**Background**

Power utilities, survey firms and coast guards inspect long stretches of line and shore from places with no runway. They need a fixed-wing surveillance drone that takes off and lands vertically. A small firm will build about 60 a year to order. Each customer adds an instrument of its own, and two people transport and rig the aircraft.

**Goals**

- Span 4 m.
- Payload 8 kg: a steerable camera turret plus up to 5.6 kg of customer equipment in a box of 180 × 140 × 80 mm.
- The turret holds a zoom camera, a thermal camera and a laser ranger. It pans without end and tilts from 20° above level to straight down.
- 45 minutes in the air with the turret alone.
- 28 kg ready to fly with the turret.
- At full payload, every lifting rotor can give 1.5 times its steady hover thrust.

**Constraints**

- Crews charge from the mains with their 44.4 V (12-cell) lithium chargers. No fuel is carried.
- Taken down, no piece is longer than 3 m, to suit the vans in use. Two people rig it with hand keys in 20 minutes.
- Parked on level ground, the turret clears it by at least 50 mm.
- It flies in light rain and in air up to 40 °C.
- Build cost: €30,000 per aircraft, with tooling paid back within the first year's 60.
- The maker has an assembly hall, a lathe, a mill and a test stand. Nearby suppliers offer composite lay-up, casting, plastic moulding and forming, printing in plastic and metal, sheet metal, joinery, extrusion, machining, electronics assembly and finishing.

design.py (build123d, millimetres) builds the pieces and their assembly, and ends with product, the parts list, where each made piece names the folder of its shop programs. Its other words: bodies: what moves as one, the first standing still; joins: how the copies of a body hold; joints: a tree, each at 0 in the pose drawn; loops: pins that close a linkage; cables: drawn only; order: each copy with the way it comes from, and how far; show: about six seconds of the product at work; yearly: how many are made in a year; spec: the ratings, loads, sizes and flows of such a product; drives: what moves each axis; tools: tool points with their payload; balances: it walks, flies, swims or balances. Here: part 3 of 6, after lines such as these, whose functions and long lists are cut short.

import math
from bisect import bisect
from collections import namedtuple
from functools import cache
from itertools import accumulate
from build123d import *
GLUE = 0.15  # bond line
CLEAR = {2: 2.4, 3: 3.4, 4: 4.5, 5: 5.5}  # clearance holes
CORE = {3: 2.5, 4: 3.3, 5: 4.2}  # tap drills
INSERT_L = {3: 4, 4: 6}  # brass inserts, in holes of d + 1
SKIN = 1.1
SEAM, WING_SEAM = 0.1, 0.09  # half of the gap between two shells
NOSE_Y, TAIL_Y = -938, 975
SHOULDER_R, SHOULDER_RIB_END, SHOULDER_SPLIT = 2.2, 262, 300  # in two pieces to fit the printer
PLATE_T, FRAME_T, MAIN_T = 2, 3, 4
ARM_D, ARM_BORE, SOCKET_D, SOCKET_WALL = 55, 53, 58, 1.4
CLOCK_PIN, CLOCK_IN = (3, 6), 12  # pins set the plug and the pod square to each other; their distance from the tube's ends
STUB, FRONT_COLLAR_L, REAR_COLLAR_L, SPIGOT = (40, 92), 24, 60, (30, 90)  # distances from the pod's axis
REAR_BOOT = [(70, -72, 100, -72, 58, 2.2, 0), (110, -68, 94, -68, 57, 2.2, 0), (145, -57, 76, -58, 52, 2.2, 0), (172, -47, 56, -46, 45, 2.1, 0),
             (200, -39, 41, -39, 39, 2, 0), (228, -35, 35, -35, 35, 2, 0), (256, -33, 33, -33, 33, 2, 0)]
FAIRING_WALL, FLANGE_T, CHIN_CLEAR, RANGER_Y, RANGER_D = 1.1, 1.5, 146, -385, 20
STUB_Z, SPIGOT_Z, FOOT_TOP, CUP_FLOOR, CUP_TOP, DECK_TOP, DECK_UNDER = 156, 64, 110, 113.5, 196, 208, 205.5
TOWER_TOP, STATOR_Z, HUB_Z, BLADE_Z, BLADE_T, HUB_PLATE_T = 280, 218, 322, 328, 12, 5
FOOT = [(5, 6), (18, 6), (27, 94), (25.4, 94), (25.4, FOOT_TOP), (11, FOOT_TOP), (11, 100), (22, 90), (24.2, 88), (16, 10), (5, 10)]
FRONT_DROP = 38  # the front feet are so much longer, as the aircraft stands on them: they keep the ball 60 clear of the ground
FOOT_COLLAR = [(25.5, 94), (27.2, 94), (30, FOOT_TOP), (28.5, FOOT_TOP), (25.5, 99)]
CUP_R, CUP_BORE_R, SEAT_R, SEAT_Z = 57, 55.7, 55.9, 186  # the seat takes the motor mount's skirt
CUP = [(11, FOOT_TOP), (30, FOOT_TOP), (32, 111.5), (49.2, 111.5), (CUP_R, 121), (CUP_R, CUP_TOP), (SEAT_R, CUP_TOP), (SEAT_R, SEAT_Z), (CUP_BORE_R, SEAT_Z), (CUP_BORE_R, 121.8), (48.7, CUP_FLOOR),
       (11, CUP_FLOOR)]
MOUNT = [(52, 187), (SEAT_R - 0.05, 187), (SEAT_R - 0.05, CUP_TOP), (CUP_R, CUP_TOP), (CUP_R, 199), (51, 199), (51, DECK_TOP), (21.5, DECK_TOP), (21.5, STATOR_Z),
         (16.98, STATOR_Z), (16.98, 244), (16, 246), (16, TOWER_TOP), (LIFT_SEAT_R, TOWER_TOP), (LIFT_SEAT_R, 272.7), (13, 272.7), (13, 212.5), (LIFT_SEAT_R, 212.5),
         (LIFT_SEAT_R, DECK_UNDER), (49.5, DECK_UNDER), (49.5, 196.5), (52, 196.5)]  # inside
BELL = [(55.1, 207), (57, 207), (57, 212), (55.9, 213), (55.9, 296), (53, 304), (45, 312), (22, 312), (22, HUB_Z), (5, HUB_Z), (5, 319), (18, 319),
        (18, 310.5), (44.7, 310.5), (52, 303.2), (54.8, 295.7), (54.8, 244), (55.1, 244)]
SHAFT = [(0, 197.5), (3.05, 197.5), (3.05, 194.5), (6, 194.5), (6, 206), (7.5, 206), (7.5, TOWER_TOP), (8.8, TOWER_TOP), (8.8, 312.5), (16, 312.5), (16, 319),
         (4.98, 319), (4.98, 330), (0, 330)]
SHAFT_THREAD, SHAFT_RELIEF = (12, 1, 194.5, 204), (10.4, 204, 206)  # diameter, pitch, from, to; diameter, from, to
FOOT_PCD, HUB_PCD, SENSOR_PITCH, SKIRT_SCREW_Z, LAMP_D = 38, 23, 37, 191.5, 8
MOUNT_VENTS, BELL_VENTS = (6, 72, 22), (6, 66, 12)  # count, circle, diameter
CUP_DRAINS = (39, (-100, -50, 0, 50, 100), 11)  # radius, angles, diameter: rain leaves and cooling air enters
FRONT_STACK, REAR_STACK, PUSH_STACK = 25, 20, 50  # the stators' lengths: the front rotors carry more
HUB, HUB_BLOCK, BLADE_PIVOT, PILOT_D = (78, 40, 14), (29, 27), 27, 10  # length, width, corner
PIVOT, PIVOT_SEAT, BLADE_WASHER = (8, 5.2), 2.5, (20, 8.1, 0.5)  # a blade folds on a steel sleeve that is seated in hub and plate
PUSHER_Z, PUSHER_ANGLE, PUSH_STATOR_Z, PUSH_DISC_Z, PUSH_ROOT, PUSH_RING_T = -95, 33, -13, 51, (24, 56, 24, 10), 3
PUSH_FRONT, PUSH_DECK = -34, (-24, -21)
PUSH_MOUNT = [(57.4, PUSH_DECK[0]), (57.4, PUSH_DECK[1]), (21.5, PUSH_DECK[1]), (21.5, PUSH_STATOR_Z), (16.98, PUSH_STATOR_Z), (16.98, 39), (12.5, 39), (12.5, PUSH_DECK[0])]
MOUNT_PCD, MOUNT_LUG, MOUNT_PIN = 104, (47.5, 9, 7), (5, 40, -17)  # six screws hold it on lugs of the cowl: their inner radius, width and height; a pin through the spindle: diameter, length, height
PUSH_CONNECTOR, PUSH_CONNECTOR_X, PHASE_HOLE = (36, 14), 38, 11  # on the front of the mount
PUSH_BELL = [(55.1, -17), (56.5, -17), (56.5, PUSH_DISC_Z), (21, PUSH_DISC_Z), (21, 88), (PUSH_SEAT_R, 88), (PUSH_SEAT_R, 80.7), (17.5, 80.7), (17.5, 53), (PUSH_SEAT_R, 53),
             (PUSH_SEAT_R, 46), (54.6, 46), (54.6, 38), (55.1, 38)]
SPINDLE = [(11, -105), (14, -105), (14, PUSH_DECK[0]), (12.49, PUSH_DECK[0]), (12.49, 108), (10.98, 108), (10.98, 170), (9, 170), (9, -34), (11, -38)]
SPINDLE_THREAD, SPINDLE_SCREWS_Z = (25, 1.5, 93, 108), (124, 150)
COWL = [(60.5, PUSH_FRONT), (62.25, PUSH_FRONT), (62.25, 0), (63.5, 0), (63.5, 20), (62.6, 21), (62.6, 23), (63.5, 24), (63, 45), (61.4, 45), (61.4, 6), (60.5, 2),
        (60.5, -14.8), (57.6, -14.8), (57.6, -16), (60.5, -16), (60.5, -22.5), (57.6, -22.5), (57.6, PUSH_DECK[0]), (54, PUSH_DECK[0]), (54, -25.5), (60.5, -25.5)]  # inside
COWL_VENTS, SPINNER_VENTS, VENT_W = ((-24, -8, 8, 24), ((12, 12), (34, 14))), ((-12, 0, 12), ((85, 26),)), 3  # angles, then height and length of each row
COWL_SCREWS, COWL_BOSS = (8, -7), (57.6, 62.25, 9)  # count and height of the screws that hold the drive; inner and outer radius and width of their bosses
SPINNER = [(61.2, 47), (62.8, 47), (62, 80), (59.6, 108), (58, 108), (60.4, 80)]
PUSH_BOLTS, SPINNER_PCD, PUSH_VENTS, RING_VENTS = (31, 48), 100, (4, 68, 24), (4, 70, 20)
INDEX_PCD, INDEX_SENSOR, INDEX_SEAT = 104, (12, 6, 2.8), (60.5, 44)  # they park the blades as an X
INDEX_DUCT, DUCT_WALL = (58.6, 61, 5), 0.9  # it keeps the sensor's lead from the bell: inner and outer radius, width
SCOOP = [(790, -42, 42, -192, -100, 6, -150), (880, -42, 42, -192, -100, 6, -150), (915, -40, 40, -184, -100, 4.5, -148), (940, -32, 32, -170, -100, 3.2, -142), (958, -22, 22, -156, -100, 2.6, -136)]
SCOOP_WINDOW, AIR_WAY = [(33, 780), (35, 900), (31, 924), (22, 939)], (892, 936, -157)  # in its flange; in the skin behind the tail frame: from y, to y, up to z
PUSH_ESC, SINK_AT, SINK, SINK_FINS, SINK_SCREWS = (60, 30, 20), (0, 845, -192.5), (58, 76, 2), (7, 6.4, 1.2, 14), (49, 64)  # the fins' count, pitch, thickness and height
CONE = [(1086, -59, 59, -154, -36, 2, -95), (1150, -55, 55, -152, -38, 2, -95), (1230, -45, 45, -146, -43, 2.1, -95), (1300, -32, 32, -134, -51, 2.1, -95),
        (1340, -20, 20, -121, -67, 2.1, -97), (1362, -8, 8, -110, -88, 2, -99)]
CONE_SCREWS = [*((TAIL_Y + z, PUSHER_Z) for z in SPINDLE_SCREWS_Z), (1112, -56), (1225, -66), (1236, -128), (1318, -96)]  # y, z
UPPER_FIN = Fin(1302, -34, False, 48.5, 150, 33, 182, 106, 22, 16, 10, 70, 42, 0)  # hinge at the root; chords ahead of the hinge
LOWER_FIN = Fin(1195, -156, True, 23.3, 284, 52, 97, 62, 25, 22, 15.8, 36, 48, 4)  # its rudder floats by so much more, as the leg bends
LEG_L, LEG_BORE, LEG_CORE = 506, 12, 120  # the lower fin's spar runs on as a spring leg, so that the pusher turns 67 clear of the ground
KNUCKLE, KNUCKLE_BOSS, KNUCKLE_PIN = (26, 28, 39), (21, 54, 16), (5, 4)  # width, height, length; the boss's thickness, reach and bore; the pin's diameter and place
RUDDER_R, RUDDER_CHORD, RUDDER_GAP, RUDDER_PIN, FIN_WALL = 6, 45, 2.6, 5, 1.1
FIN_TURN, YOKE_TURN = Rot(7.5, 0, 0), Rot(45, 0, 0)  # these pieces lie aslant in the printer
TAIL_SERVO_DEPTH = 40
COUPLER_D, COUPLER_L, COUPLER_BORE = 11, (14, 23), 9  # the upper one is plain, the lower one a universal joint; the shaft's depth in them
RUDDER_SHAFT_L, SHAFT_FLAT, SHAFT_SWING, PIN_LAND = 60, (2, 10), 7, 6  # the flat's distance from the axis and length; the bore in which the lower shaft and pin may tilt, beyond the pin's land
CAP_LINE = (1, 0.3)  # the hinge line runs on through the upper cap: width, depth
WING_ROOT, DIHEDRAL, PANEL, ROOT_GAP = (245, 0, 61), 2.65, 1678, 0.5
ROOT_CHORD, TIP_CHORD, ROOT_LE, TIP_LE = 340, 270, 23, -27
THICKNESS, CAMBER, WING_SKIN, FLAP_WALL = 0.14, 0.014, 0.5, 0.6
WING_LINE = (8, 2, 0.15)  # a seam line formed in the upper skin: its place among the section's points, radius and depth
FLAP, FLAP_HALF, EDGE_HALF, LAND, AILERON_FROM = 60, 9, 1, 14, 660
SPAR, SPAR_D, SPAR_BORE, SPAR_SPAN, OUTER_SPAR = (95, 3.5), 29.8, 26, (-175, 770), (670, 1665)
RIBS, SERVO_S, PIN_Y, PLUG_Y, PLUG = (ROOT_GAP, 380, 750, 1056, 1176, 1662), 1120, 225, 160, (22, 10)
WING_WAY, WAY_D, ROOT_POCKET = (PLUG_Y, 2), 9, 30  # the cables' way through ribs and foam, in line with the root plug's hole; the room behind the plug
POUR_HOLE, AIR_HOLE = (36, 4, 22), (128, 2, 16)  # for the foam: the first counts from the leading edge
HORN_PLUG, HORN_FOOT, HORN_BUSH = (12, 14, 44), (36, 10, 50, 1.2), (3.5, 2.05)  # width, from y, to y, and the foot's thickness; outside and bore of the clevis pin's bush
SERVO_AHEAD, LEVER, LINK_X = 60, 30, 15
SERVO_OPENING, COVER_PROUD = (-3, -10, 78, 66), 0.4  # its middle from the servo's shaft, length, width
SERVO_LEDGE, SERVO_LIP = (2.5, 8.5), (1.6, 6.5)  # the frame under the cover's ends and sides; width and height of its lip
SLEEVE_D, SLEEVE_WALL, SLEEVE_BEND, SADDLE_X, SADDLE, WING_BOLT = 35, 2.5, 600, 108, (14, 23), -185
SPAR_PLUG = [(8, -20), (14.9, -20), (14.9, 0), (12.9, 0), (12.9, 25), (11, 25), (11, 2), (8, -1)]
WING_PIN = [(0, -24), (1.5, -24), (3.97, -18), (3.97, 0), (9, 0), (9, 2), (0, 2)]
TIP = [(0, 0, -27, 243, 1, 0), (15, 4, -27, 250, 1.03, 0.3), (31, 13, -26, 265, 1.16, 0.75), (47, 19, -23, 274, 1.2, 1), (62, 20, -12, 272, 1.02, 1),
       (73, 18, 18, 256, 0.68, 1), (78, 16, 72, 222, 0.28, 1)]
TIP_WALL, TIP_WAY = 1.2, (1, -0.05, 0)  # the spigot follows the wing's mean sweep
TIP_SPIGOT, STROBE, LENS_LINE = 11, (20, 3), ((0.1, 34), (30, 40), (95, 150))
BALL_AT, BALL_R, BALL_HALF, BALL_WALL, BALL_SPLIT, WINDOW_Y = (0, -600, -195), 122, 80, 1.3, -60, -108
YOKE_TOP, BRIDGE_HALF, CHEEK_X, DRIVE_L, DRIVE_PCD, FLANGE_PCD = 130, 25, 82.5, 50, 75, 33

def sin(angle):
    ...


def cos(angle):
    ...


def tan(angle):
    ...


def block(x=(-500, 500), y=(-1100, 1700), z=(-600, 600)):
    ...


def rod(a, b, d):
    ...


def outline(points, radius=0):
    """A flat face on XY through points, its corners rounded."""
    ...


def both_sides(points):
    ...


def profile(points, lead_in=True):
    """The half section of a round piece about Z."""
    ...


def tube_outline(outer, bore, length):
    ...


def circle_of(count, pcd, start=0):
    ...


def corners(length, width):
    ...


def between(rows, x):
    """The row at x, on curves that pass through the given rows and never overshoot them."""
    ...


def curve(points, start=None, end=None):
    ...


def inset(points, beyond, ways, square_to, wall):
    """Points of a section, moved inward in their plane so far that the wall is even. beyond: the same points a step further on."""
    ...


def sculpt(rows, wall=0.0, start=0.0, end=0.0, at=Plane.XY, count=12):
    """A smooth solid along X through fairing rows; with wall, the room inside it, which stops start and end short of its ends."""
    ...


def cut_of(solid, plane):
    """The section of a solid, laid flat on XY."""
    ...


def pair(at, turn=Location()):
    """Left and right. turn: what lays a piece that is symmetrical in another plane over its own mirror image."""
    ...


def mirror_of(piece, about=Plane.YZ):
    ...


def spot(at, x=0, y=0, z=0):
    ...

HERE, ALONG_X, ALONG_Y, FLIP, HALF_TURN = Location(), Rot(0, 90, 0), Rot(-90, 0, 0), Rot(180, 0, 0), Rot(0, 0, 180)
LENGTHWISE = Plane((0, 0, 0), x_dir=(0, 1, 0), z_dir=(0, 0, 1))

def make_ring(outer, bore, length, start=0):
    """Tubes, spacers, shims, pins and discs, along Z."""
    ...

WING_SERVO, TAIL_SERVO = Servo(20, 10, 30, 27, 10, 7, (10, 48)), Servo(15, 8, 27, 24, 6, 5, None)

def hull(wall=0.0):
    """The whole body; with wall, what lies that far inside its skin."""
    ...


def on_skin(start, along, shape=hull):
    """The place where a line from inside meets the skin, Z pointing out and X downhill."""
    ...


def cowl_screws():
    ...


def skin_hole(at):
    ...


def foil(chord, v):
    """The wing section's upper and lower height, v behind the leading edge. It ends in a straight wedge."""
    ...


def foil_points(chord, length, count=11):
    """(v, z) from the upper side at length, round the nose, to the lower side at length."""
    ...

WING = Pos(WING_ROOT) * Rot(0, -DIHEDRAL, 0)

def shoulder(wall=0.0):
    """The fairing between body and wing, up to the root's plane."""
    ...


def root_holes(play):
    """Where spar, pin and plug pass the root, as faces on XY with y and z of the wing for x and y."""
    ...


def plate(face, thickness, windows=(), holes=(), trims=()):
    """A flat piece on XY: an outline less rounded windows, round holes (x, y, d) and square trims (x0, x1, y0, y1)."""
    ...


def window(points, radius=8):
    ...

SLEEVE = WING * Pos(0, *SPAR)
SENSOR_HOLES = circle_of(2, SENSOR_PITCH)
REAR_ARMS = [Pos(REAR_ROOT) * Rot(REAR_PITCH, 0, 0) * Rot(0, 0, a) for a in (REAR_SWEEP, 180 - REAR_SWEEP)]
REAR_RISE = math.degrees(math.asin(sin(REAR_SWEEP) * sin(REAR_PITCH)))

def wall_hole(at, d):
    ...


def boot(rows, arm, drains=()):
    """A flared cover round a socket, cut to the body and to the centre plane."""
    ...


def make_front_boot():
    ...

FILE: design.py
@cache
def make_rear_boot():
    return boot(REAR_BOOT, REAR_ARMS[0])


@cache
def make_right_front_boot():
    return mirror_of(make_front_boot(), Plane.XZ)


@cache
def make_right_rear_boot():
    return mirror_of(make_rear_boot(), Plane.XZ)


# ---------------------------------------------------------------- lift pods
FOOT_SCREWS, HUB_SCREWS = circle_of(5, FOOT_PCD, 180)[1:], circle_of(4, HUB_PCD, 45)  # no foot screw lies under the speed controller
SKIRT_SCREWS = [Rot(0, 0, a) * Pos(CUP_R, 0, SKIRT_SCREW_Z) * ALONG_X for a in (60, 180, 300)]
LAMP = Pos(-CUP_R, 0, STUB_Z) * Rot(0, -90, 0)
CUP_HOLES = [(CUP_DRAINS[0] * cos(a), CUP_DRAINS[0] * sin(a)) for a in CUP_DRAINS[1]]
SPIGOT_AT = Pos(0, 0, SPIGOT_Z) * Rot(0, REAR_RISE, 0)
SPIGOT_PIN_AT = SPIGOT_AT * Pos(SPIGOT[0] + CLOCK_IN, 0, ARM_D / 2)


def turned(points):
    with BuildPart() as part:
        revolve(profile(points), Axis.Z)
    return part.part


@cache
def make_foot(rear):
    """A rear foot carries its pod on a spigot in the arm."""
    foot = [(r, z - FRONT_DROP * (not rear and z < SPIGOT_Z)) for r, z in FOOT]
    with BuildPart() as part:
        revolve(profile(foot[:5] + [(0, FOOT_TOP), (0, foot[0][1])], False), Axis.Z)
        if rear:
            neck = [(0, 0), (21, 0), (21, SPIGOT[0] - 9), (ARM_D / 2, SPIGOT[0] - 2), (ARM_D / 2, SPIGOT[0]), (ARM_BORE / 2 - 0.1, SPIGOT[0]), (ARM_BORE / 2 - 0.1, SPIGOT[1]), (0, SPIGOT[1])]
            add(SPIGOT_AT * ALONG_X * Solid.revolve(profile(neck, False), 360, Axis.Z))
            bore = [(0, 0), (16, 0), (16, SPIGOT[0] - 6), (23.4, SPIGOT[0] + 8), (23.4, SPIGOT[1]), (0, SPIGOT[1])]
            add([SPIGOT_AT * ALONG_X * Solid.revolve(profile(bore, False), 360, Axis.Z), wall_hole(SPIGOT_PIN_AT, CLOCK_PIN[0] + 0.05)], mode=Mode.SUBTRACT)
        revolve(profile([(0, foot[0][1]), foot[0], *foot[:4:-1], (0, FOOT_TOP)], False), Axis.Z, mode=Mode.SUBTRACT)
        with Locations([(x, y, FOOT_TOP) for x, y in FOOT_SCREWS]):
            Hole(2.5, INSERT_L[4] + 2)
    return part.part


@cache
def make_foot_collar():
    return turned(FOOT_COLLAR)


@cache
def make_cup(front):
    """A front cup takes the arm's stub in its side."""
    with BuildPart() as part:
        revolve(profile(CUP), Axis.Z)
        with Locations([(x, y, CUP_FLOOR) for x, y in FOOT_SCREWS]):
            CounterSinkHole(CLEAR[4] / 2, 4.5, CUP_FLOOR - FOOT_TOP, 90)
        with Locations([(x, y, CUP_FLOOR) for x, y in CUP_HOLES]):
            Hole(CUP_DRAINS[2] / 2, CUP_FLOOR - FOOT_TOP)
        add([rod(spot(at, z=1), spot(at, z=-4), CLEAR[3]) for at in SKIRT_SCREWS], mode=Mode.SUBTRACT)
        add(rod(spot(LAMP, z=1), spot(LAMP, z=-4), LAMP_D), mode=Mode.SUBTRACT)
        if front:
            add(rod((0, 0, STUB_Z), (60, 0, STUB_Z), SOCKET_D + 0.2), mode=Mode.SUBTRACT)
    return part.part


SENSOR_THREAD, SENSOR_DRILL = 6, 8.5


@cache
def make_motor_mount():
    count, circle, d = MOUNT_VENTS
    with BuildPart() as part:
        revolve(profile(MOUNT), Axis.Z)
        with Locations([(x, y, DECK_TOP) for x, y in circle_of(count, circle, 30)]):
            Hole(d / 2, DECK_TOP - DECK_UNDER)
        for size, depth in ((3, SENSOR_THREAD), (CORE[3], SENSOR_DRILL)):
            add([rod((x, y, DECK_UNDER), (x, y, DECK_UNDER + depth), size) for x, y in SENSOR_HOLES], mode=Mode.SUBTRACT)
        add([rod(spot(at), spot(at, z=-7), 3) for at in SKIRT_SCREWS], mode=Mode.SUBTRACT)
    return part.part


@cache
def make_motor_bell():
    count, circle, d = BELL_VENTS
    with BuildPart() as part:
        revolve(profile(BELL), Axis.Z)
        with Locations([(x, y, HUB_Z) for x, y in HUB_SCREWS]):
            Hole(CLEAR[3] / 2, 4)
        with Locations([(x, y, HUB_Z) for x, y in circle_of(count, circle)]):
            Hole(d / 2, 14)
    return part.part


@cache
def make_motor_shaft():
    d, z0, z1 = SHAFT_RELIEF
    with BuildPart() as part:
        revolve(profile(SHAFT), Axis.Z)
        add(make_ring(SHAFT_THREAD[0], d, z1 - z0, z0), mode=Mode.SUBTRACT)
        with Locations([(x, y, 319) for x, y in HUB_SCREWS]):
            Hole(1.5, 8)
    return part.part


MOTOR_SPACER, STATOR_SPACER = tube_outline(17.6, 15.1, 60.5), tube_outline(39, 34.1, FRONT_STACK - REAR_STACK)


@cache
def make_stator_spacer():
    """It lifts the shorter rear stator to its magnets."""
    return turned(STATOR_SPACER)


@cache
def make_motor_spacer():
    return turned(MOTOR_SPACER)


@cache
def make_prop_hub():
    with BuildPart() as part:
        with BuildSketch():
            RectangleRounded(*HUB)
        extrude(amount=BLADE_Z - HUB_Z)
        with BuildSketch():
            Rectangle(*HUB_BLOCK)
        extrude(amount=BLADE_Z - HUB_Z + BLADE_T)
        Hole(PILOT_D / 2)
        with Locations(HUB_SCREWS):
            Hole(CLEAR[3] / 2)
        with Locations([(x, y, BLADE_Z - HUB_Z) for x, y in circle_of(2, 2 * BLADE_PIVOT)]):
            CounterBoreHole(CLEAR[5] / 2, PIVOT[0] / 2, PIVOT_SEAT)
    return part.part


HUB_RECESS = (32, 2)


@cache
def make_hub_plate():
    with BuildPart() as part:
        with BuildSketch():
            RectangleRounded(*HUB)
        extrude(amount=HUB_PLATE_T)
        with Locations((0, 0, HUB_PLATE_T)):
            CounterBoreHole(PILOT_D / 2, HUB_RECESS[0] / 2, HUB_RECESS[1])
        with Locations(HUB_SCREWS):
            Hole(CLEAR[3] / 2)
        with Locations([Pos(x, y) * FLIP for x, y in circle_of(2, 2 * BLADE_PIVOT)]):
            CounterBoreHole(CLEAR[5] / 2, PIVOT[0] / 2, PIVOT_SEAT)
    return part.part


# ---------------------------------------------------------------- pusher
PUSHER = Pos(0, TAIL_Y, PUSHER_Z) * ALONG_Y
PUSH_ROTOR = PUSHER * Rot(0, 0, -PUSHER_ANGLE)
PUSH_SCREWS = [p for r in PUSH_BOLTS for p in circle_of(4, 2 * r)]
SPINNER_SCREWS, INDEX_MAGNETS = circle_of(4, SPINNER_PCD, 45), circle_of(2, INDEX_PCD, 45)
MAGNET_HOLE = (6.1, 3)
PUSH_RING_Z = PUSH_DISC_Z + PUSH_ROOT[3]
SPINNER_LUG_T = 3
KNUCKLE_Y = LOWER_FIN.y - LOWER_FIN.spar_ahead + (LOWER_FIN.z - PUSHER_Z) * tan(LOWER_FIN.sweep)  # where the leg's axis meets the spindle's
SPINDLE_PIN_Z = KNUCKLE_Y + KNUCKLE_PIN[1] - TAIL_Y
PUSH_MOUNT_VENTS, PUSH_MOUNT_VENT_D, MOUNT_SCREWS = circle_of(6, 72)[1:], 26, circle_of(6, MOUNT_PCD, 30)
MOUNT_PIN_AT = Pos(0, 0, MOUNT_PIN[2]) * ALONG_X
SHORT_SPACER, LONG_SPACER = tube_outline(28.6, 25.1, 7), tube_outline(28.6, 25.1, 28)


@cache
def make_pusher_mount():
    with BuildPart() as part:
        revolve(profile(PUSH_MOUNT), Axis.Z)
        with Locations(PUSH_MOUNT_VENTS):
            Hole(PUSH_MOUNT_VENT_D / 2)
        with Locations((PUSH_CONNECTOR_X, 0)):
            Hole(PHASE_HOLE / 2)
        with Locations(MOUNT_SCREWS):
            Hole(CLEAR[3] / 2)
        add(MOUNT_PIN_AT * make_ring(MOUNT_PIN[0], 0, 50, -25), mode=Mode.SUBTRACT)
    return part.part

@cache
def make_pusher_bell():
    count, circle, d = PUSH_VENTS
    with BuildPart() as part:
        revolve(profile(PUSH_BELL), Axis.Z)
        with Locations(circle_of(count, circle, 45)):
            Hole(d / 2)
        with Locations(PUSH_SCREWS):
            Hole(2)
        with Locations([(x, y, PUSH_DISC_Z) for x, y in INDEX_MAGNETS]):
            Hole(MAGNET_HOLE[0] / 2, MAGNET_HOLE[1])
    return part.part


@cache
def make_spindle():
    with BuildPart() as part:
        revolve(profile(SPINDLE), Axis.Z)
        add([rod((-15, 0, z), (15, 0, z), CLEAR[3]) for z in SPINDLE_SCREWS_Z], mode=Mode.SUBTRACT)
        add(rod((-15, 0, SPINDLE_PIN_Z), (15, 0, SPINDLE_PIN_Z), KNUCKLE_PIN[0]), mode=Mode.SUBTRACT)
        add(MOUNT_PIN_AT * make_ring(MOUNT_PIN[0], 0, 50, -25), mode=Mode.SUBTRACT)
    return part.part


@cache
def make_short_spacer():
    return turned(SHORT_SPACER)


@cache
def make_long_spacer():
    return turned(LONG_SPACER)


@cache
def make_blade_ring():
    count, circle, d = RING_VENTS
    holes = [(0, 0, 2 * PUSH_BELL[3][0] + 0.6), *((x, y, CLEAR[4]) for x, y in PUSH_SCREWS), *((x, y, 3) for x, y in SPINNER_SCREWS), *((x, y, d) for x, y in circle_of(count, circle, 45))]
    return plate(Face(Wire.make_circle(PUSH_ROOT[1])), PUSH_RING_T, holes=holes)


def cowl_inserts():
    return [at * Pos(0, 0, -SKIN - 0.5) for at in cowl_screws()]


def vent_slots(vents, middles):
    """Slots along Z through a round shell, in a group about each middle angle."""
    angles, rows = vents
    with BuildSketch(Plane.YZ.offset(56)) as sketch:
        for z, length in rows:
            with Locations((0, z)):
                SlotOverall(length, VENT_W, rotation=90)
    return [Rot(0, 0, middle + a) * Solid.extrude(face, (10, 0, 0)) for face in sketch.sketch.faces() for middle in middles for a in angles]


@cache
def make_pusher_cowl():
    """Its spigot is screwed in the body's end, and the pusher's mount on its lugs: the whole drive draws out aft.
    A lip round the bell's rim sends the air through the stator. A pad carries the index sensor, and a closed duct its lead."""
    (x, z), (count, height), (inner, outer, wide) = INDEX_SEAT, COWL_SCREWS, COWL_BOSS
    (lug_r, lug_w, lug_h), (duct_in, duct_out, duct_w), duct_end = MOUNT_LUG, INDEX_DUCT, INDEX_SEAT[1] - INDEX_SENSOR[0] / 2 - 1
    with BuildPart() as part:
        with BuildSketch(Plane.XY.offset(height - wide / 2)):
            with PolarLocations((inner + outer) / 2, count, 180 / count):
                Rectangle(outer - inner, wide)
            Circle(outer, mode=Mode.INTERSECT)
        extrude(amount=wide)
        revolve(profile(COWL, False), Axis.Z)
        with BuildSketch(Plane.XY.offset(PUSH_DECK[0])):
            with PolarLocations(lug_r, len(MOUNT_SCREWS), 30):
                Rectangle(duct_out - lug_r, lug_w, align=(Align.MIN, Align.CENTER))
        extrude(amount=-lug_h)
        add(block((x, x + 1.5), (-4, 4), (z - 8, z + 1)))
        add(block((duct_in - DUCT_WALL, x + 1.5), (-duct_w / 2 - DUCT_WALL, duct_w / 2 + DUCT_WALL), (PUSH_DECK[0], duct_end)))
        add(block((duct_in, duct_out), (-duct_w / 2, duct_w / 2), (PUSH_FRONT, duct_end)), mode=Mode.SUBTRACT)
        add([*(PUSHER.inverse() * wall_hole(at, 4) for at in cowl_inserts()), *vent_slots(COWL_VENTS, [270])], mode=Mode.SUBTRACT)
        with Locations(MOUNT_SCREWS):
            Hole(2)
    return part.part


@cache
def make_spinner():
    seat = PUSH_RING_Z + PUSH_RING_T
    with BuildPart() as part:
        revolve(profile(SPINNER, False), Axis.Z)
        with BuildSketch(Plane.XY.offset(seat)):
            with PolarLocations(SPINNER_PCD / 2 + 3, 4, 45):
                RectangleRounded(16.4, 14, 1)
        extrude(amount=SPINNER_LUG_T)
        with Locations(SPINNER_SCREWS):
            Hole(CLEAR[3] / 2, 2 * seat)
        with BuildSketch(Plane.XY.offset(SPINNER[0][1])):
            with PolarLocations(SPINNER[0][0], 4):
                Rectangle(12, PUSH_ROOT[2] + 4)
        extrude(amount=seat - SPINNER[0][1], mode=Mode.SUBTRACT)
        add(vent_slots(SPINNER_VENTS, range(45, 360, 90)), mode=Mode.SUBTRACT)
    return part.part


SINK_PLACE = Pos(SINK_AT)
SINK_HOLES = corners(*SINK_SCREWS)


@cache
def make_scoop():
    """It is bonded under the tail by a flange. The controller comes in through its floor, which the sink closes."""
    (wide, long, _), (esc_l, esc_w, _) = SINK, PUSH_ESC
    room = sculpt(SCOOP, FAIRING_WALL, -1, FAIRING_WALL, LENGTHWISE, 9)
    with BuildPart() as part:
        add(sculpt(SCOOP, at=LENGTHWISE, count=9) - hull(-GLUE))
        add(room - hull(-FLANGE_T), mode=Mode.SUBTRACT)
        add(room & Solid.extrude(Pos(0, 0, -200) * window(SCOOP_WINDOW, 6), (0, 0, 120)), mode=Mode.SUBTRACT)
        with BuildSketch(Plane(SINK_PLACE)):
            RectangleRounded(wide, long, 2)
        extrude(amount=2.2)
        add([SINK_PLACE * rod((x, y, 0), (x, y, INSERT_L[3] + 1), 8) for x, y in SINK_HOLES])
        with BuildSketch(Plane(SINK_PLACE)):
            RectangleRounded(esc_w + 8, esc_l + 6, 4)
            with Locations(SINK_HOLES):
                Circle(2)
        extrude(amount=INSERT_L[3] + 1, mode=Mode.SUBTRACT)
    return part.part


def sink_section():
    """Across the stream; the flat back is 0, and the fins hang below."""
    (wide, _, base), (count, pitch, thick, high) = SINK, SINK_FINS
    fins = [(round(pitch * (k - (count - 1) / 2) + s * thick / 2, 2), -base - depth) for k in range(count) for s, depth in ((-1, 0), (-1, high), (1, high), (1, 0))]
    return [(wide / 2, -base), (wide / 2, 0), (-wide / 2, 0), (-wide / 2, -base), *fins]


@cache
def make_pusher_sink():
    with BuildPart() as part:
        extrude(Plane.XZ * outline(sink_section()), SINK[1] / 2, both=True)
        with Locations(SINK_HOLES):
            Hole(CLEAR[3] / 2)
    return part.part


# ---------------------------------------------------------------- tail: a fin's origin lies on its hinge, at the root
def fin_place(fin):
    return Pos(0, fin.y, fin.z) * Rot(0, 180 * fin.down, 0)


def hinge_of(fin):
    """Z runs along the hinge, in the fin's coordinates."""
    return Rot(-fin.sweep, 0, 0)


def fin_spar_place(fin):
    return Pos(0, -fin.spar_ahead, 0) * hinge_of(fin) * Pos(0, 0, -fin.spar_in)


def fin_spar_length(fin):
    return LEG_L if fin.down else round(fin.spar_in + (fin.height + 14) / cos(fin.sweep))


def fin_section(fin, h, wall=0.0, whole=False, slim=1.0, back=0.0):
    """The fin at height h: up to the rudder, or whole, to the trailing edge."""
    hinge, share = h * tan(fin.sweep), h / fin.height
    nose = hinge - fin.root - (fin.tip - fin.root) * share + 2.5 * wall + back
    rear = hinge - (2.5 + (5.6 if wall else 0)) / cos(fin.sweep)
    half, lip = ((fin.root_t + (fin.tip_t - fin.root_t) * share) / 2 - wall) * slim, (RUDDER_R + 1.6 - wall) * slim
    side = [Vector(x, nose + (rear - nose) * u, h) for u, x in ((1, lip), (0.66, 0.6 * half + 0.4 * lip), (0.36, half), (0.14, 0.8 * half), (0.035, 0.44 * half))]
    points = [*side, Vector(0, nose, h), *(Vector(-p.X, p.Y, h) for p in side[::-1])]
    edge = [Vector(s * 0.6, hinge + RUDDER_CHORD / cos(fin.sweep), h) for s in (-1, 1)] if whole else []
    back_line = [points[-1], *edge, points[0]]
    return Wire([curve(points), *(Edge.make_line(a, b) for a, b in zip(back_line, back_line[1:]))])


def along_hinge(fin, z0, z1, d, ahead=0):
    at = Pos(0, -ahead, 0) * hinge_of(fin)
    return rod(spot(at, z=z0), spot(at, z=z1), d)


@cache
def make_fin(fin):
    """A skin round a sleeve for the spar, with a cove for the rudder."""
    far = 2 * fin.height
    with BuildPart() as part:
        add(Solid.make_loft([fin_section(fin, h) for h in (GLUE, fin.height)], True))
        room = Solid.make_loft([fin_section(fin, h, FIN_WALL) for h in (-1, fin.height + 1)], True)
        web = Pos(0, -fin.spar_ahead, 0) * hinge_of(fin) * block((-20, 20), (-0.6, 0.6), (-50, far))
        add(room - web - along_hinge(fin, -50, far, fin.spar_d + 2.2, fin.spar_ahead), mode=Mode.SUBTRACT)
        add([along_hinge(fin, -50, far, fin.spar_d + 0.2, fin.spar_ahead), along_hinge(fin, -50, far, 2 * RUDDER_R + 1.4)], mode=Mode.SUBTRACT)
        add(part.part.moved(FIN_TURN), mode=Mode.REPLACE)
    return part.part


@cache
def make_fin_cap(fin):
    """The floor of its hole is the upper rudder's end stop. The leg runs on through the lower one, in which the rudder's pin slides and tilts."""
    top = fin.height + fin.cap
    reach = fin.height / cos(fin.sweep)
    body = Solid.make_loft([fin_section(fin, fin.height + GLUE, whole=True), fin_section(fin, top - 12, whole=True, slim=0.92),
                            fin_section(fin, top - 4, whole=True, slim=0.7, back=4), fin_section(fin, top, whole=True, slim=0.3, back=12)], True)
    with BuildPart() as part:
        add(body)
        if fin.down:
            add(along_hinge(fin, reach, 2 * reach, fin.spar_d + 3.4, fin.spar_ahead) & block(z=(fin.height + 12, top)))
        room = Solid.make_loft([fin_section(fin, h, 1.6) for h in (fin.height - 1, top - 14)], True)
        add(room - along_hinge(fin, 0, 2 * reach, fin.spar_d + 8, fin.spar_ahead), mode=Mode.SUBTRACT)
        add(along_hinge(fin, 0, fin_spar_length(fin) - fin.spar_in + 0.3, fin.spar_d + 0.2, fin.spar_ahead), mode=Mode.SUBTRACT)
        add(along_hinge(fin, 0, reach + 14.4 + fin.float, RUDDER_PIN + 0.2), mode=Mode.SUBTRACT)
        if fin.float:
            add(along_hinge(fin, reach + PIN_LAND, reach + 14.4 + fin.float, SHAFT_SWING), mode=Mode.SUBTRACT)
        else:
            for s in (1, -1):
                line = hinge_of(fin) * block(sorted((s, 20 * s)), (-CAP_LINE[0] / 2, CAP_LINE[0] / 2), (reach - 10, 2 * reach))
                add(line - Pos(-s * CAP_LINE[1], 0, 0) * body, mode=Mode.SUBTRACT)
    return part.part


@cache
def make_rudder(fin):
    """Z is its hinge."""
    def section(r, chord, edge):
        return [(r * cos(7), r * sin(7)), (edge, chord), (-edge, chord), (-r * cos(7), r * sin(7))]

    with BuildPart() as part:
        with BuildSketch(Plane.XY.offset(-60)):
            Circle(RUDDER_R)
            add(outline(section(RUDDER_R, RUDDER_CHORD, 0.6)))
            Circle(RUDDER_PIN / 2 + 0.1, mode=Mode.SUBTRACT)
            add(outline(both_sides([(4.4, 5), (0.6, RUDDER_CHORD - 9)])), mode=Mode.SUBTRACT)
        extrude(amount=3 * fin.height)
        add(hinge_of(fin).inverse() * block(z=(RUDDER_GAP, fin.height - RUDDER_GAP - fin.float)), mode=Mode.INTERSECT)
    return part.part


@cache
def make_rudder_shaft():
    """With a flat for the coupler's set screw."""
    x, length = SHAFT_FLAT
    with BuildPart() as part:
        add(make_ring(RUDDER_PIN, 0, RUDDER_SHAFT_L))
        add(block((x, RUDDER_PIN), z=(0, length)), mode=Mode.SUBTRACT)
    return part.part


def tail_servo_place(fin):
    """On the hinge line, the case lying aft."""
    return fin_place(fin) * hinge_of(fin) * Pos(0, 0, -TAIL_SERVO_DEPTH - TAIL_SERVO.above) * Rot(0, 0, 180)


KNUCKLE_AT = Pos(-KNUCKLE[0] / 2, KNUCKLE_Y, PUSHER_Z) * Plane.YZ.location
KNUCKLE_REAR = TAIL_Y + SPINDLE[6][1] - KNUCKLE_Y
KNUCKLE_SCREW = TAIL_Y + SPINDLE_SCREWS_Z[1] - KNUCKLE_Y
LEG_AXIS = Pos(0, 0, KNUCKLE[0] / 2) * Rot(0, 0, LOWER_FIN.sweep) * Rot(90, 0, 0)  # its Z runs down the leg
LEG_FROM = (PUSHER_Z - LOWER_FIN.z) / cos(LOWER_FIN.sweep) - LOWER_FIN.spar_in


@cache
def knuckle_outline(play=0.0):
    """X runs aft along the spindle."""
    (_, high, length), (thick, reach, _) = KNUCKLE, KNUCKLE_BOSS
    with BuildSketch() as sketch:
        with Locations((KNUCKLE_REAR - length / 2, 0)):
            Rectangle(length + 2 * play, high + 2 * play)
        Rectangle(thick + 2 * play, reach + play, rotation=LOWER_FIN.sweep, align=(Align.CENTER, Align.MAX))
        fillet(min(sketch.vertices(), key=lambda v: math.hypot(v.X + 5, v.Y + high / 2)), 6.5 - play)
    return sketch.face()


@cache
def make_knuckle():
    """It is pinned on the spindle's end, and takes the leg's moment past the printed cone."""
    (wide, _, length), (_, reach, bore) = KNUCKLE, KNUCKLE_BOSS
    with BuildPart() as part:
        extrude(knuckle_outline(), wide, (0, 0, 1))
        add([rod((-length, 0, wide / 2), (length, 0, wide / 2), round(2 * SPINDLE[5][0])), LEG_AXIS * rod((0, 0, LEG_FROM), (0, 0, reach), bore)], mode=Mode.SUBTRACT)
        add([rod((x, 0, 0), (x, 0, wide), d) for x, d in ((KNUCKLE_PIN[1], KNUCKLE_PIN[0]), (KNUCKLE_SCREW, CLEAR[3]))], mode=Mode.SUBTRACT)
    return part.part


CONE_SEATS = (18, 13)  # where the screws' heads and their inserts lie
COUPLER_ROOMS = (COUPLER_L[0] + 6, COUPLER_L[1] + 1)  # the upper coupler slides off its spline; a shoulder keeps the lower one on, with the rudder that hangs on it


@cache
def tail_cone():
    """A shell with the sockets for spindle, knuckle and spars, the fins' roots, and a cradle for each servo."""
    fins, s = (UPPER_FIN, LOWER_FIN), TAIL_SERVO
    front, end = CONE[0][0], TAIL_Y + SPINDLE[6][1]
    axis = lambda y0, y1, d: rod((0, y0, PUSHER_Z), (0, y1, PUSHER_Z), d)
    cradle = lambda more: block((-s.width / 2 - more, s.width / 2 + more), (-s.front - more, s.back + more), (-s.below - more, s.above + more))
    lugs = lambda more: block((-s.width / 2 - more + 1, s.width / 2 + more - 1), (-s.front - s.lug - more, s.back + s.lug + more), (-more, 2.5 + more))
    knuckle = lambda more: KNUCKLE_AT * Pos(0, 0, -more) * Solid.extrude(knuckle_outline(more), (0, 0, KNUCKLE[0] + 2 * more))
    solid = [axis(front, end, 27), knuckle(1.6), block(y=(end - 8, end - 6.6)), *(rod((-70, y, z), (70, y, z), 9.6) for y, z in CONE_SCREWS)]
    for fin in fins:
        at, servo = fin_place(fin), tail_servo_place(fin)
        solid += [at * along_hinge(fin, -fin.spar_in - 2, 20, fin.spar_d + 5, fin.spar_ahead), at * along_hinge(fin, -TAIL_SERVO_DEPTH, 20, COUPLER_D + 3.8),
                  servo * cradle(1.6), servo * lugs(1.6), servo * rod((-70, -s.front / 2, -s.below / 2), (70, -s.front / 2, -s.below / 2), 6)]
    with BuildPart() as part:
        add(sculpt(CONE, at=LENGTHWISE))
        for fin in fins:
            add(fin_place(fin) * Solid.make_loft([fin_section(fin, h) for h in (-19, 0)], True))
            add(fin_place(fin) * (along_hinge(fin, -TAIL_SERVO_DEPTH + 4, 20, COUPLER_D + 3.6) & block(z=(-100, 0))))
        add(sculpt(CONE, FAIRING_WALL, 2.5, 4, LENGTHWISE).cut(*solid), mode=Mode.SUBTRACT)
        add([axis(front, end, 2 * SPINDLE[5][0] + 0.1), knuckle(0.15), axis(front, end + 8, 2 * SPINDLE[7][0])], mode=Mode.SUBTRACT)
        for fin, room, bore in zip(fins, COUPLER_ROOMS, (RUDDER_PIN + 0.6, SHAFT_SWING)):
            at, servo = fin_place(fin), tail_servo_place(fin)
            add([at * along_hinge(fin, -fin.spar_in - 0.2, 30, fin.spar_d + 0.2, fin.spar_ahead), at * along_hinge(fin, -TAIL_SERVO_DEPTH, 30, bore)], mode=Mode.SUBTRACT)
            add(at * along_hinge(fin, -TAIL_SERVO_DEPTH - 1, room - TAIL_SERVO_DEPTH, COUPLER_D + 1.2), mode=Mode.SUBTRACT)
            add([servo * cradle(0.1), servo * lugs(0.1), servo * rod((0, -4, -s.below - 3), (0, -4, -s.below), 8)], mode=Mode.SUBTRACT)
        add([rod((-70, y, z), (70, y, z), CLEAR[3]) for y, z in CONE_SCREWS], mode=Mode.SUBTRACT)
    return part.part


@cache
def make_cone_half(side):
    """The left half takes the screws' heads, the right one their inserts."""
    head, insert = CONE_SEATS
    with BuildPart() as part:
        add(tail_cone())
        add(block(x=sorted((side * 0.05, side * 100))), mode=Mode.INTERSECT)
        for y, z in CONE_SCREWS:
            if side > 0:
                add(rod((head, y, z), (70, y, z), 6.6), mode=Mode.SUBTRACT)
            else:
                add([rod((-insert, y, z), (-70, y, z), 4), rod((-insert - INSERT_L[3], y, z), (-70, y, z), 6.6)], mode=Mode.SUBTRACT)
    return part.part


# ---------------------------------------------------------------- wing: X runs along the left one
def chord_at(s):
    """Leading edge and chord."""
    return ROOT_LE + (TIP_LE - ROOT_LE) * s / PANEL, ROOT_CHORD + (TIP_CHORD - ROOT_CHORD) * s / PANEL


def hinge_y(s):
    return sum(chord_at(s)) - FLAP


HINGE_SWEEP = math.degrees(math.atan2(hinge_y(0) - hinge_y(PANEL), PANEL))
WEB_DRAFT, WEB_R, HINGE_GAP, TAPE_T = 0.25, 0.8, 0.3, 0.3


def hinge_place(s):
    """X runs along the hinge line, in the chord's plane."""
    return Pos(s, hinge_y(s), 0) * Rot(0, 0, -HINGE_SWEEP)


def wing_section(s, wall=0.0):
    """The closed box from the leading edge to the rear web."""
    nose, chord = chord_at(s)
    points = [Vector(s, nose + v, z) for v, z in foil_points(chord, chord - FLAP - LAND, 12)]
    slope = (FLAP_HALF - EDGE_HALF) / FLAP
    ways = [Vector(0, -1, slope), *(b - a for a, b in zip(points, points[2:])), Vector(0, 1, slope)]
    points = inset(points, [p + Vector(1, 0, 0) for p in points], ways, Vector(-1, 0, 0), wall)
    web = hinge_y(s) - wall
    top = Vector(s, web - WEB_DRAFT, points[0].Z - (web - WEB_DRAFT - points[0].Y) * slope)
    rear = [points[-1], Vector(s, top.Y, -top.Z), Vector(s, web, 0), top, points[0]]
    return Wire([curve(points, ways[0], ways[-1]), *(Edge.make_line(a, b) for a, b in zip(rear, rear[1:]))])


@cache
def wing_box(wall=0.0):
    shape = Solid.make_loft([wing_section(s, wall) for s in (-20, PANEL + 20)], True)
    return shape if wall else shape.fillet(WEB_R, [e for e in shape.edges() if e.length > PANEL and 1 < abs(e.center().Z) < FLAP_HALF + 0.1])


SERVO_BAY = hinge_place(SERVO_S) * Pos(0, -SERVO_AHEAD, 0)
WING_SERVO_AT = SERVO_BAY * Plane((0, 0, 0), x_dir=(0, 0, -1), z_dir=(1, 0, 0)).location


SERVO_SCREWS = [(x, y + (WING_SERVO.back - WING_SERVO.front) / 2) for x, y in corners(*WING_SERVO.holes)]


def servo_opening(play=0.0, narrower=0.0):
    x, y, length, width = SERVO_OPENING
    return SERVO_BAY * Pos(x, y) * window([(length / 2 + play - narrower, s * (width / 2 + play)) for s in (-1, 1)], 2 if narrower else 6)


def cover_face():
    return wing_box(-COVER_PROUD)


def servo_cover_screws():
    x, y, length, width = SERVO_OPENING
    return [on_skin(tuple(spot(SERVO_BAY, x + dx, y + dy)), (0, 0, -1), cover_face) for dx, dy in corners(length - 11, width - 14)]


UNDER_COVER = Pos(0, 0, -COVER_PROUD - WING_SKIN - GLUE - 0.02)


def wing_line(wall=0.0):
    """The groove of the upper skin's seam line; with wall, that far below it."""
    point, radius, depth = WING_LINE
    ends = []
    for s in (-20, PANEL + 20):
        nose, chord = chord_at(s)
        v, z = foil_points(chord, chord - FLAP - LAND, 12)[12 - point]
        ends.append((s, nose + v, z + radius - depth))
    return rod(*ends, 2 * (radius + wall))


@cache
def make_wing_skin(up):
    with BuildPart() as part:
        add(wing_box())
        add(block((ROOT_GAP, PANEL), z=sorted((up * WING_SEAM, up * 100))), mode=Mode.INTERSECT)
        add([wing_box(WING_SKIN) - wing_line(WING_SKIN), wing_line()] if up > 0 else wing_box(WING_SKIN), mode=Mode.SUBTRACT)
        if up < 0:
            extrude(servo_opening(), 50, (0, 0, -1), mode=Mode.SUBTRACT)
    return part.part


@cache
def make_right_wing_skin(up):
    return mirror_of(make_wing_skin(up))


@cache
def make_servo_cover():
    """It lies in the lower skin and carries the servo on two posts, so that both come out together."""
    s = WING_SERVO
    with BuildPart() as part:
        extrude(servo_opening(-0.5), 50, (0, 0, -1))
        add(wing_box(WING_SKIN + GLUE - 0.03), mode=Mode.SUBTRACT)
        add([SERVO_BAY * block((-8, 0), span, (-40, s.width / 2 - 1)) for span in ((-s.front - 9, -s.front - 0.2), (s.back + 0.2, s.back + 9))])
        add(cover_face(), mode=Mode.INTERSECT)
        add([WING_SERVO_AT * rod((x, y, 0), (x, y, -8), 2.3) for x, y in SERVO_SCREWS], mode=Mode.SUBTRACT)
        add([SERVO_BAY * block((LINK_X - 4, LINK_X + 4), (-13, 13)), *map(skin_hole, servo_cover_screws())], mode=Mode.SUBTRACT)
    return part.part


@cache
def make_servo_frame():
    """It is bonded in the lower skin, and holds the cover's inserts."""
    with BuildPart() as part:
        extrude(servo_opening(7), 50, (0, 0, -1))
        add(wing_box(WING_SKIN + GLUE + FAIRING_WALL), mode=Mode.SUBTRACT)
        extrude(servo_opening(SERVO_LIP[0] - SERVO_LEDGE[0], SERVO_LEDGE[1]), 50, (0, 0, -1))
        add(wing_box(WING_SKIN + SERVO_LIP[1]), mode=Mode.SUBTRACT)
        extrude(servo_opening(-SERVO_LEDGE[0], SERVO_LEDGE[1]), 50, (0, 0, -1), mode=Mode.SUBTRACT)
        add([rod(spot(at, z=1), spot(at, z=-7), 9) for at in servo_cover_screws()])
        add(wing_box(WING_SKIN + GLUE), mode=Mode.INTERSECT)
        add([rod(spot(at, z=1), spot(at, z=-8), 4) for at in servo_cover_screws()], mode=Mode.SUBTRACT)
    return part.part


@cache
def make_right_servo_frame():
    return mirror_of(make_servo_frame())


@cache
def make_right_servo_cover():
    return mirror_of(make_servo_cover())


def rib_place(s):
    """A rib's XY lies on the wing's YZ, its thickness runs outward from s."""
    return Plane.YZ.offset(s).location


def rib_outline(s, thickness):
    return cut_of(wing_box(WING_SKIN + GLUE + 0.05), Plane.YZ.offset(s + thickness))


def foam_holes(s):
    """The foam is poured in by the first, and the air leaves by the second."""
    return [(chord_at(s)[0] + POUR_HOLE[0], *POUR_HOLE[1:]), AIR_HOLE]


@cache
def make_root_rib():
    return plate(rib_outline(RIBS[0], FRAME_T), FRAME_T, [root_holes(0.05)], foam_holes(RIBS[0]))


def rib_holes(s):
    """For the spar, then for cables and foam. The ribs beside the servo's bay are closed but for the rod that forms a way."""
    if s < SPAR_SPAN[1]:
        return [(*SPAR, SPAR_D + 0.2), *foam_holes(s), (*WING_WAY, 24), (PLUG_Y + 36, 1, 18)]
    rod_hole = (*WING_WAY, WAY_D + 0.1) if s < SERVO_S else (*STROBE, LAMP_D + 0.1)
    return [(*SPAR, SPAR_BORE), rod_hole, *(foam_holes(s) if s == RIBS[-1] else [])]


@cache
def make_rib(k):
    return plate(rib_outline(RIBS[k], PLATE_T), PLATE_T, holes=rib_holes(RIBS[k]))


@cache
def make_wing_core(outer):
    """Foam, poured through the root rib or the tip rib while the closed wing stands in its cradle: it bonds skins, ribs and spar. The servo's bay stays empty.
    Two straight greased rods leave the cables' ways, and are drawn through the holes of root plug and strobe before these go in; the inner one has a head that forms the plug's pocket."""
    along = lambda y, z, d, span=(0, PANEL): rod((span[0], y, z), (span[1], y, z), d)
    span = (RIBS[4] + PLATE_T, RIBS[5]) if outer else (RIBS[0] + FRAME_T, RIBS[3])
    with BuildPart() as part:
        add(wing_box(WING_SKIN + GLUE + 0.05) & block(span))
        add(along(*SPAR, SPAR_BORE - 0.2), mode=Mode.SUBTRACT)
        if outer:
            add(along(*STROBE, LAMP_D), mode=Mode.SUBTRACT)
        else:
            for s in RIBS[1:3]:
                add(block((s, s + PLATE_T)).cut(*(along(y, z, d - 0.1) for y, z, d in rib_holes(s)[1:])), mode=Mode.SUBTRACT)
            add([along(*SPAR, SPAR_D, SPAR_SPAN), along(*WING_WAY, WAY_D), along(PIN_Y, 0, 2 * WING_PIN[-2][0], (0, span[0] + WING_PIN[-1][1]))], mode=Mode.SUBTRACT)
            with BuildSketch(Plane.YZ):
                with Locations(WING_WAY):
                    RectangleRounded(*PLUG, 3)
            extrude(amount=ROOT_POCKET, mode=Mode.SUBTRACT)
    return part.part


@cache
def make_right_wing_core(outer):
    return mirror_of(make_wing_core(outer))


SHOULDER_RIB_S = -FAIRING_WALL - GLUE - FRAME_T


@cache
def make_shoulder_rib():
    face = cut_of(shoulder(FAIRING_WALL + GLUE), Plane(WING * rib_place(SHOULDER_RIB_S + FRAME_T - 0.05)))
    return plate(face, FRAME_T, [root_holes(0.05)], [(*SPAR, SLEEVE_D + 0.2)], [(SHOULDER_RIB_END, 400, -20, 20)])


def flap_section(moving):
    """Outline and hollow of the trailing wedge, aft from the hinge line; the aileron's nose is cut back so that it can droop."""
    half = lambda y: FLAP_HALF - y * (FLAP_HALF - EDGE_HALF) / FLAP
    top, low = (2 * HINGE_GAP, 8.5) if moving else (GLUE, GLUE)
    end, t = FLAP * cos(HINGE_SWEEP), FLAP_WALL + 0.01
    tip = [(end - EDGE_HALF * (1 - cos(a)), EDGE_HALF * sin(a)) for a in (-90, -45, 0, 45, 90)]
    outer = [(top, half(top)), (low, -half(low)), *((round(y, 3), round(z, 3)) for y, z in tip)]
    hollow = [(top + 1.5, half(top + 1.5) - t), (low + 0.8, t - half(low + 0.8)), (end - 4, t - half(end - 4)), (end - 4, half(end - 4) - t)]
    return outer, hollow


def flap_length(moving):
    return round(((PANEL - AILERON_FROM - 4) if moving else (AILERON_FROM - ROOT_GAP)) / cos(HINGE_SWEEP))


def horn_plug(play=0.0):
    wide, front, rear = HORN_PLUG
    return window([(wide / 2 + play, front - play), (wide / 2 + play, rear + play)], 3 + play)


def horn_slot(side):
    """In the aileron's own XY."""
    return Pos(side * ((SERVO_S - AILERON_FROM - 2) / cos(HINGE_SWEEP) + LINK_X), 0) * horn_plug(GLUE)


@cache
def make_flap(moving, side):
    """A hollow profile along X, its ends mitred to lie fore and aft. An aileron's lower wall has a slot for the horn."""
    outer, hollow = flap_section(moving)
    length, lean = flap_length(moving), -side * tan(HINGE_SWEEP)
    ends = [(0, length), (-length, 0)][side < 0]
    with BuildPart() as part:
        with BuildSketch(Plane.YZ):
            add(outline(outer))
            add(outline(hollow), mode=Mode.SUBTRACT)
        extrude(amount=length + 20, both=True)
        extrude(outline([(ends[0], 0), (ends[1], 0), (ends[1] + lean * 2 * FLAP, 2 * FLAP), (ends[0] + lean * 2 * FLAP, 2 * FLAP)]), 20, both=True, mode=Mode.INTERSECT)
        if moving:
            extrude(horn_slot(side), FLAP_HALF, (0, 0, -1), mode=Mode.SUBTRACT)
    return part.part


TAPE_L, TAPE_W = 1000, 24
AILERON_HINGE = hinge_place(SERVO_S) * Pos(0, HINGE_GAP, FLAP_HALF + TAPE_T / 2)
WEDGE_ANGLE = math.degrees(math.atan2(FLAP_HALF - EDGE_HALF, FLAP))


@cache
def make_hinge_tape():
    with BuildPart() as part:
        Box(TAPE_L, TAPE_W, TAPE_T, align=(Align.CENTER, Align.CENTER, Align.MIN))
    return part.part


HORN_PIN = (HINGE_GAP, FLAP_HALF + TAPE_T / 2 - LEVER)


@cache
def make_horn():
    """Its X lies on the hinge line. A plug fills the aileron behind the slot and is bonded to the upper wall, and a ribbed foot to the lower one."""
    under = lambda y: -FLAP_HALF + y * tan(WEDGE_ANGLE) - GLUE
    (y, z), (wide, front, rear, thick) = HORN_PIN, HORN_FOOT
    inside = lambda y: -under(y) - FLAP_WALL - 2 * GLUE
    with BuildPart() as part:
        extrude(horn_plug(), FLAP_HALF, both=True)
        extrude(Plane.YZ * outline([(front, under(front)), (rear, under(rear)), (rear, inside(rear)), (front, inside(front))]), wide, both=True, mode=Mode.INTERSECT)
        extrude(Plane.YZ * outline([(front, under(front)), (rear, under(rear)), (rear, under(rear) - thick), (front, under(front) - thick)]), wide / 2, both=True)
        blade = [(front + 1, under(front + 1) - 0.2), (y - 5, z + 3.4), (y - 5, z - 4.4), (y + 6, z - 4.4), (rear, under(rear) - thick), (rear, under(rear) - 0.2)]
        extrude(Plane.YZ * outline(blade), PLATE_T / 2, both=True)
        for at in (front + 4, front + 14):
            extrude(Plane.XZ.offset(-at) * outline(both_sides([(wide / 2 - 3, under(at) - 0.6), (PLATE_T / 2, under(at) - 10)])), thick / 2, both=True)
        add(rod((-PLATE_T, y, z), (PLATE_T, y, z), HORN_BUSH[0] + 0.1), mode=Mode.SUBTRACT)
    return part.part


def tip_section(row, wall=0.0):
    """The wing's section, turning into an oval whose rear is lifted."""
    s, rise, nose, tail, share, blunt = row
    y0, y1, last = nose + 2 * wall, tail - 2 * wall, 1 - (0.1 - 0.08 * blunt) * bool(wall)
    sides = []
    for side, sign in ((0, 1), (1, -1)):
        oval = lambda u: sign * (THICKNESS * TIP_CHORD * math.sqrt(u * (1 - u)) + EDGE_HALF * u)
        high = lambda u: share * ((1 - blunt) * foil(TIP_CHORD, u * TIP_CHORD)[side] + blunt * oval(u)) - sign * wall * min(40 * u, 1)
        sides.append([Vector(s, y := y0 + u * (y1 - y0), high(u) + rise * (y - TIP_LE) / TIP_CHORD) for u in (last * (1 - cos(15 * k)) / 2 for k in range(13))])
    points = sides[0][::-1] + sides[1][1:]
    return Wire([curve(points), Edge.make_line(points[-1], points[0])])


@cache
def tip_shell():
    rows = [between([(k, *row) for k, row in enumerate(TIP)], k / 3)[1:] for k in range(3 * len(TIP) - 2)]
    with BuildPart() as part:
        add(Solid.make_loft([tip_section((max(s, GLUE), *row)) for s, *row in rows]))
        add(Solid.make_loft([tip_section((TIP_WALL + 0.95 * s, *row), TIP_WALL) for s, *row in rows[:-4]]), mode=Mode.SUBTRACT)
    return part.part


def lens_room(play=0.0):
    points = [(x + play * (k == 0), y - play) for k, (x, y) in enumerate(LENS_LINE)]
    return Solid.extrude(Pos(0, 0, -40) * outline([(points[0][0] + 1.7, -60), (points[0][0] + 1.7, points[0][1]), *points[1:], (points[-1][0], -60)]), (0, 0, 120))


@cache
def make_wing_tip():
    """It turns up at the rear; its spigot is bonded in the wing's end."""
    to_tip = Pos(-PANEL, 0, 0)

    def spigot(wall, start, end):
        section = to_tip * rib_place(PANEL) * cut_of(wing_box(WING_SKIN + wall), Plane.YZ.offset(PANEL))
        return Solid.extrude(Pos(Vector(TIP_WAY) * start) * section, Vector(TIP_WAY) * (end - start))

    with BuildPart() as part:
        add(tip_shell())
        add(lens_room(), mode=Mode.SUBTRACT)
        add(spigot(GLUE + 0.05, -TIP_SPIGOT, 0.8))
        add(to_tip * (wing_box(WING_SKIN + 2.6) & block((PANEL - TIP_SPIGOT - 1, PANEL + 3), (TIP_LE + 30, hinge_y(PANEL) - 24))), mode=Mode.SUBTRACT)
        add(spigot(1.5, -TIP_SPIGOT - 1, -1), mode=Mode.SUBTRACT)
    return part.part


@cache
def make_tip_lens():
    with BuildPart() as part:
        add(tip_shell())
        add(lens_room(GLUE), mode=Mode.INTERSECT)
    return part.part


@cache
def make_right_wing_tip():
    return mirror_of(make_wing_tip())


@cache
def make_right_tip_lens():
    return mirror_of(make_tip_lens())


SLEEVE_END = SLEEVE * Pos(SHOULDER_RIB_S + FRAME_T, 0, 0)
WING_BOLT_AT = SLEEVE * Pos(WING_BOLT, 0, SLEEVE_D / 2)
SLEEVE_STRAIGHT = (SLEEVE_END.position.X - SLEEVE_BEND * sin(DIHEDRAL)) / cos(DIHEDRAL)

@cache
def make_wing_sleeve():
    """One tube across the body, bent to the dihedral; both spars slide into it."""
    end, bend = SLEEVE_END.position, (SLEEVE_END * Pos(-SLEEVE_STRAIGHT, 0, 0)).position
    other = lambda p: Vector(-p.X, p.Y, p.Z)
    with BuildPart() as part:
        with BuildLine() as path:
            Line(end, bend)
            ThreePointArc(bend, (0, bend.Y, bend.Z - SLEEVE_BEND * (1 - cos(DIHEDRAL))), other(bend))
            Line(other(bend), other(end))
        with BuildSketch(Plane(SLEEVE_END * ALONG_X)):
            Circle(SLEEVE_D / 2)
            Circle(SLEEVE_D / 2 - SLEEVE_WALL, mode=Mode.SUBTRACT)
        sweep(path=path.line)
        add([rod(spot(at, z=1), spot(at, z=-6), CLEAR[5]) for at in pair(WING_BOLT_AT)], mode=Mode.SUBTRACT)
    return part.part


SADDLE_THREAD, SADDLE_DRILL = 11, 14


@cache
def make_saddle():
    """It draws the sleeve against the spar frame, which lies along +X."""
    r, (wide, leg) = SLEEVE_D / 2, SADDLE
    foot = r - 0.2
    with BuildPart() as part:
        with BuildSketch() as sketch:
            Circle(r + 3)
            with Locations((foot / 2, 0)):
                Rectangle(foot, 2 * leg + 10)
            with Locations((foot + 5, 0)):
                Rectangle(10, 80, mode=Mode.SUBTRACT)
            fillet([v for v in sketch.vertices() if abs(v.X) < 0.01 and abs(v.Y) < r + 4], 4.5)
            with Locations((r, 0)):
                SlotCenterToCenter(2 * r, SLEEVE_D, mode=Mode.SUBTRACT)
        extrude(amount=wide)
        for size, depth in ((4, SADDLE_THREAD), (CORE[4], SADDLE_DRILL)):
            add([rod((foot, y, wide / 2), (foot - depth, y, wide / 2), size) for y in (leg, -leg)], mode=Mode.SUBTRACT)
    return part.part


PLUG_BOLT_Z = WING_BOLT - SPAR_SPAN[0]


@cache
def make_spar_plug():
    with BuildPart() as part:
        revolve(profile(SPAR_PLUG), Axis.Z)
        add(rod((0, 0, PLUG_BOLT_Z), (-20, 0, PLUG_BOLT_Z), 5), mode=Mode.SUBTRACT)
    return part.part


@cache
def make_wing_pin():
    return turned(WING_PIN)


# ---------------------------------------------------------------- camera ball: it looks along -Y
BALL = Pos(BALL_AT)
PAN, TILT, IDLER = BALL * Pos(0, 0, YOKE_TOP), BALL * Pos(BALL_HALF, 0, 0) * ALONG_X, BALL * Pos(-BALL_HALF, 0, 0) * Rot(0, -90, 0) * HALF_TURN
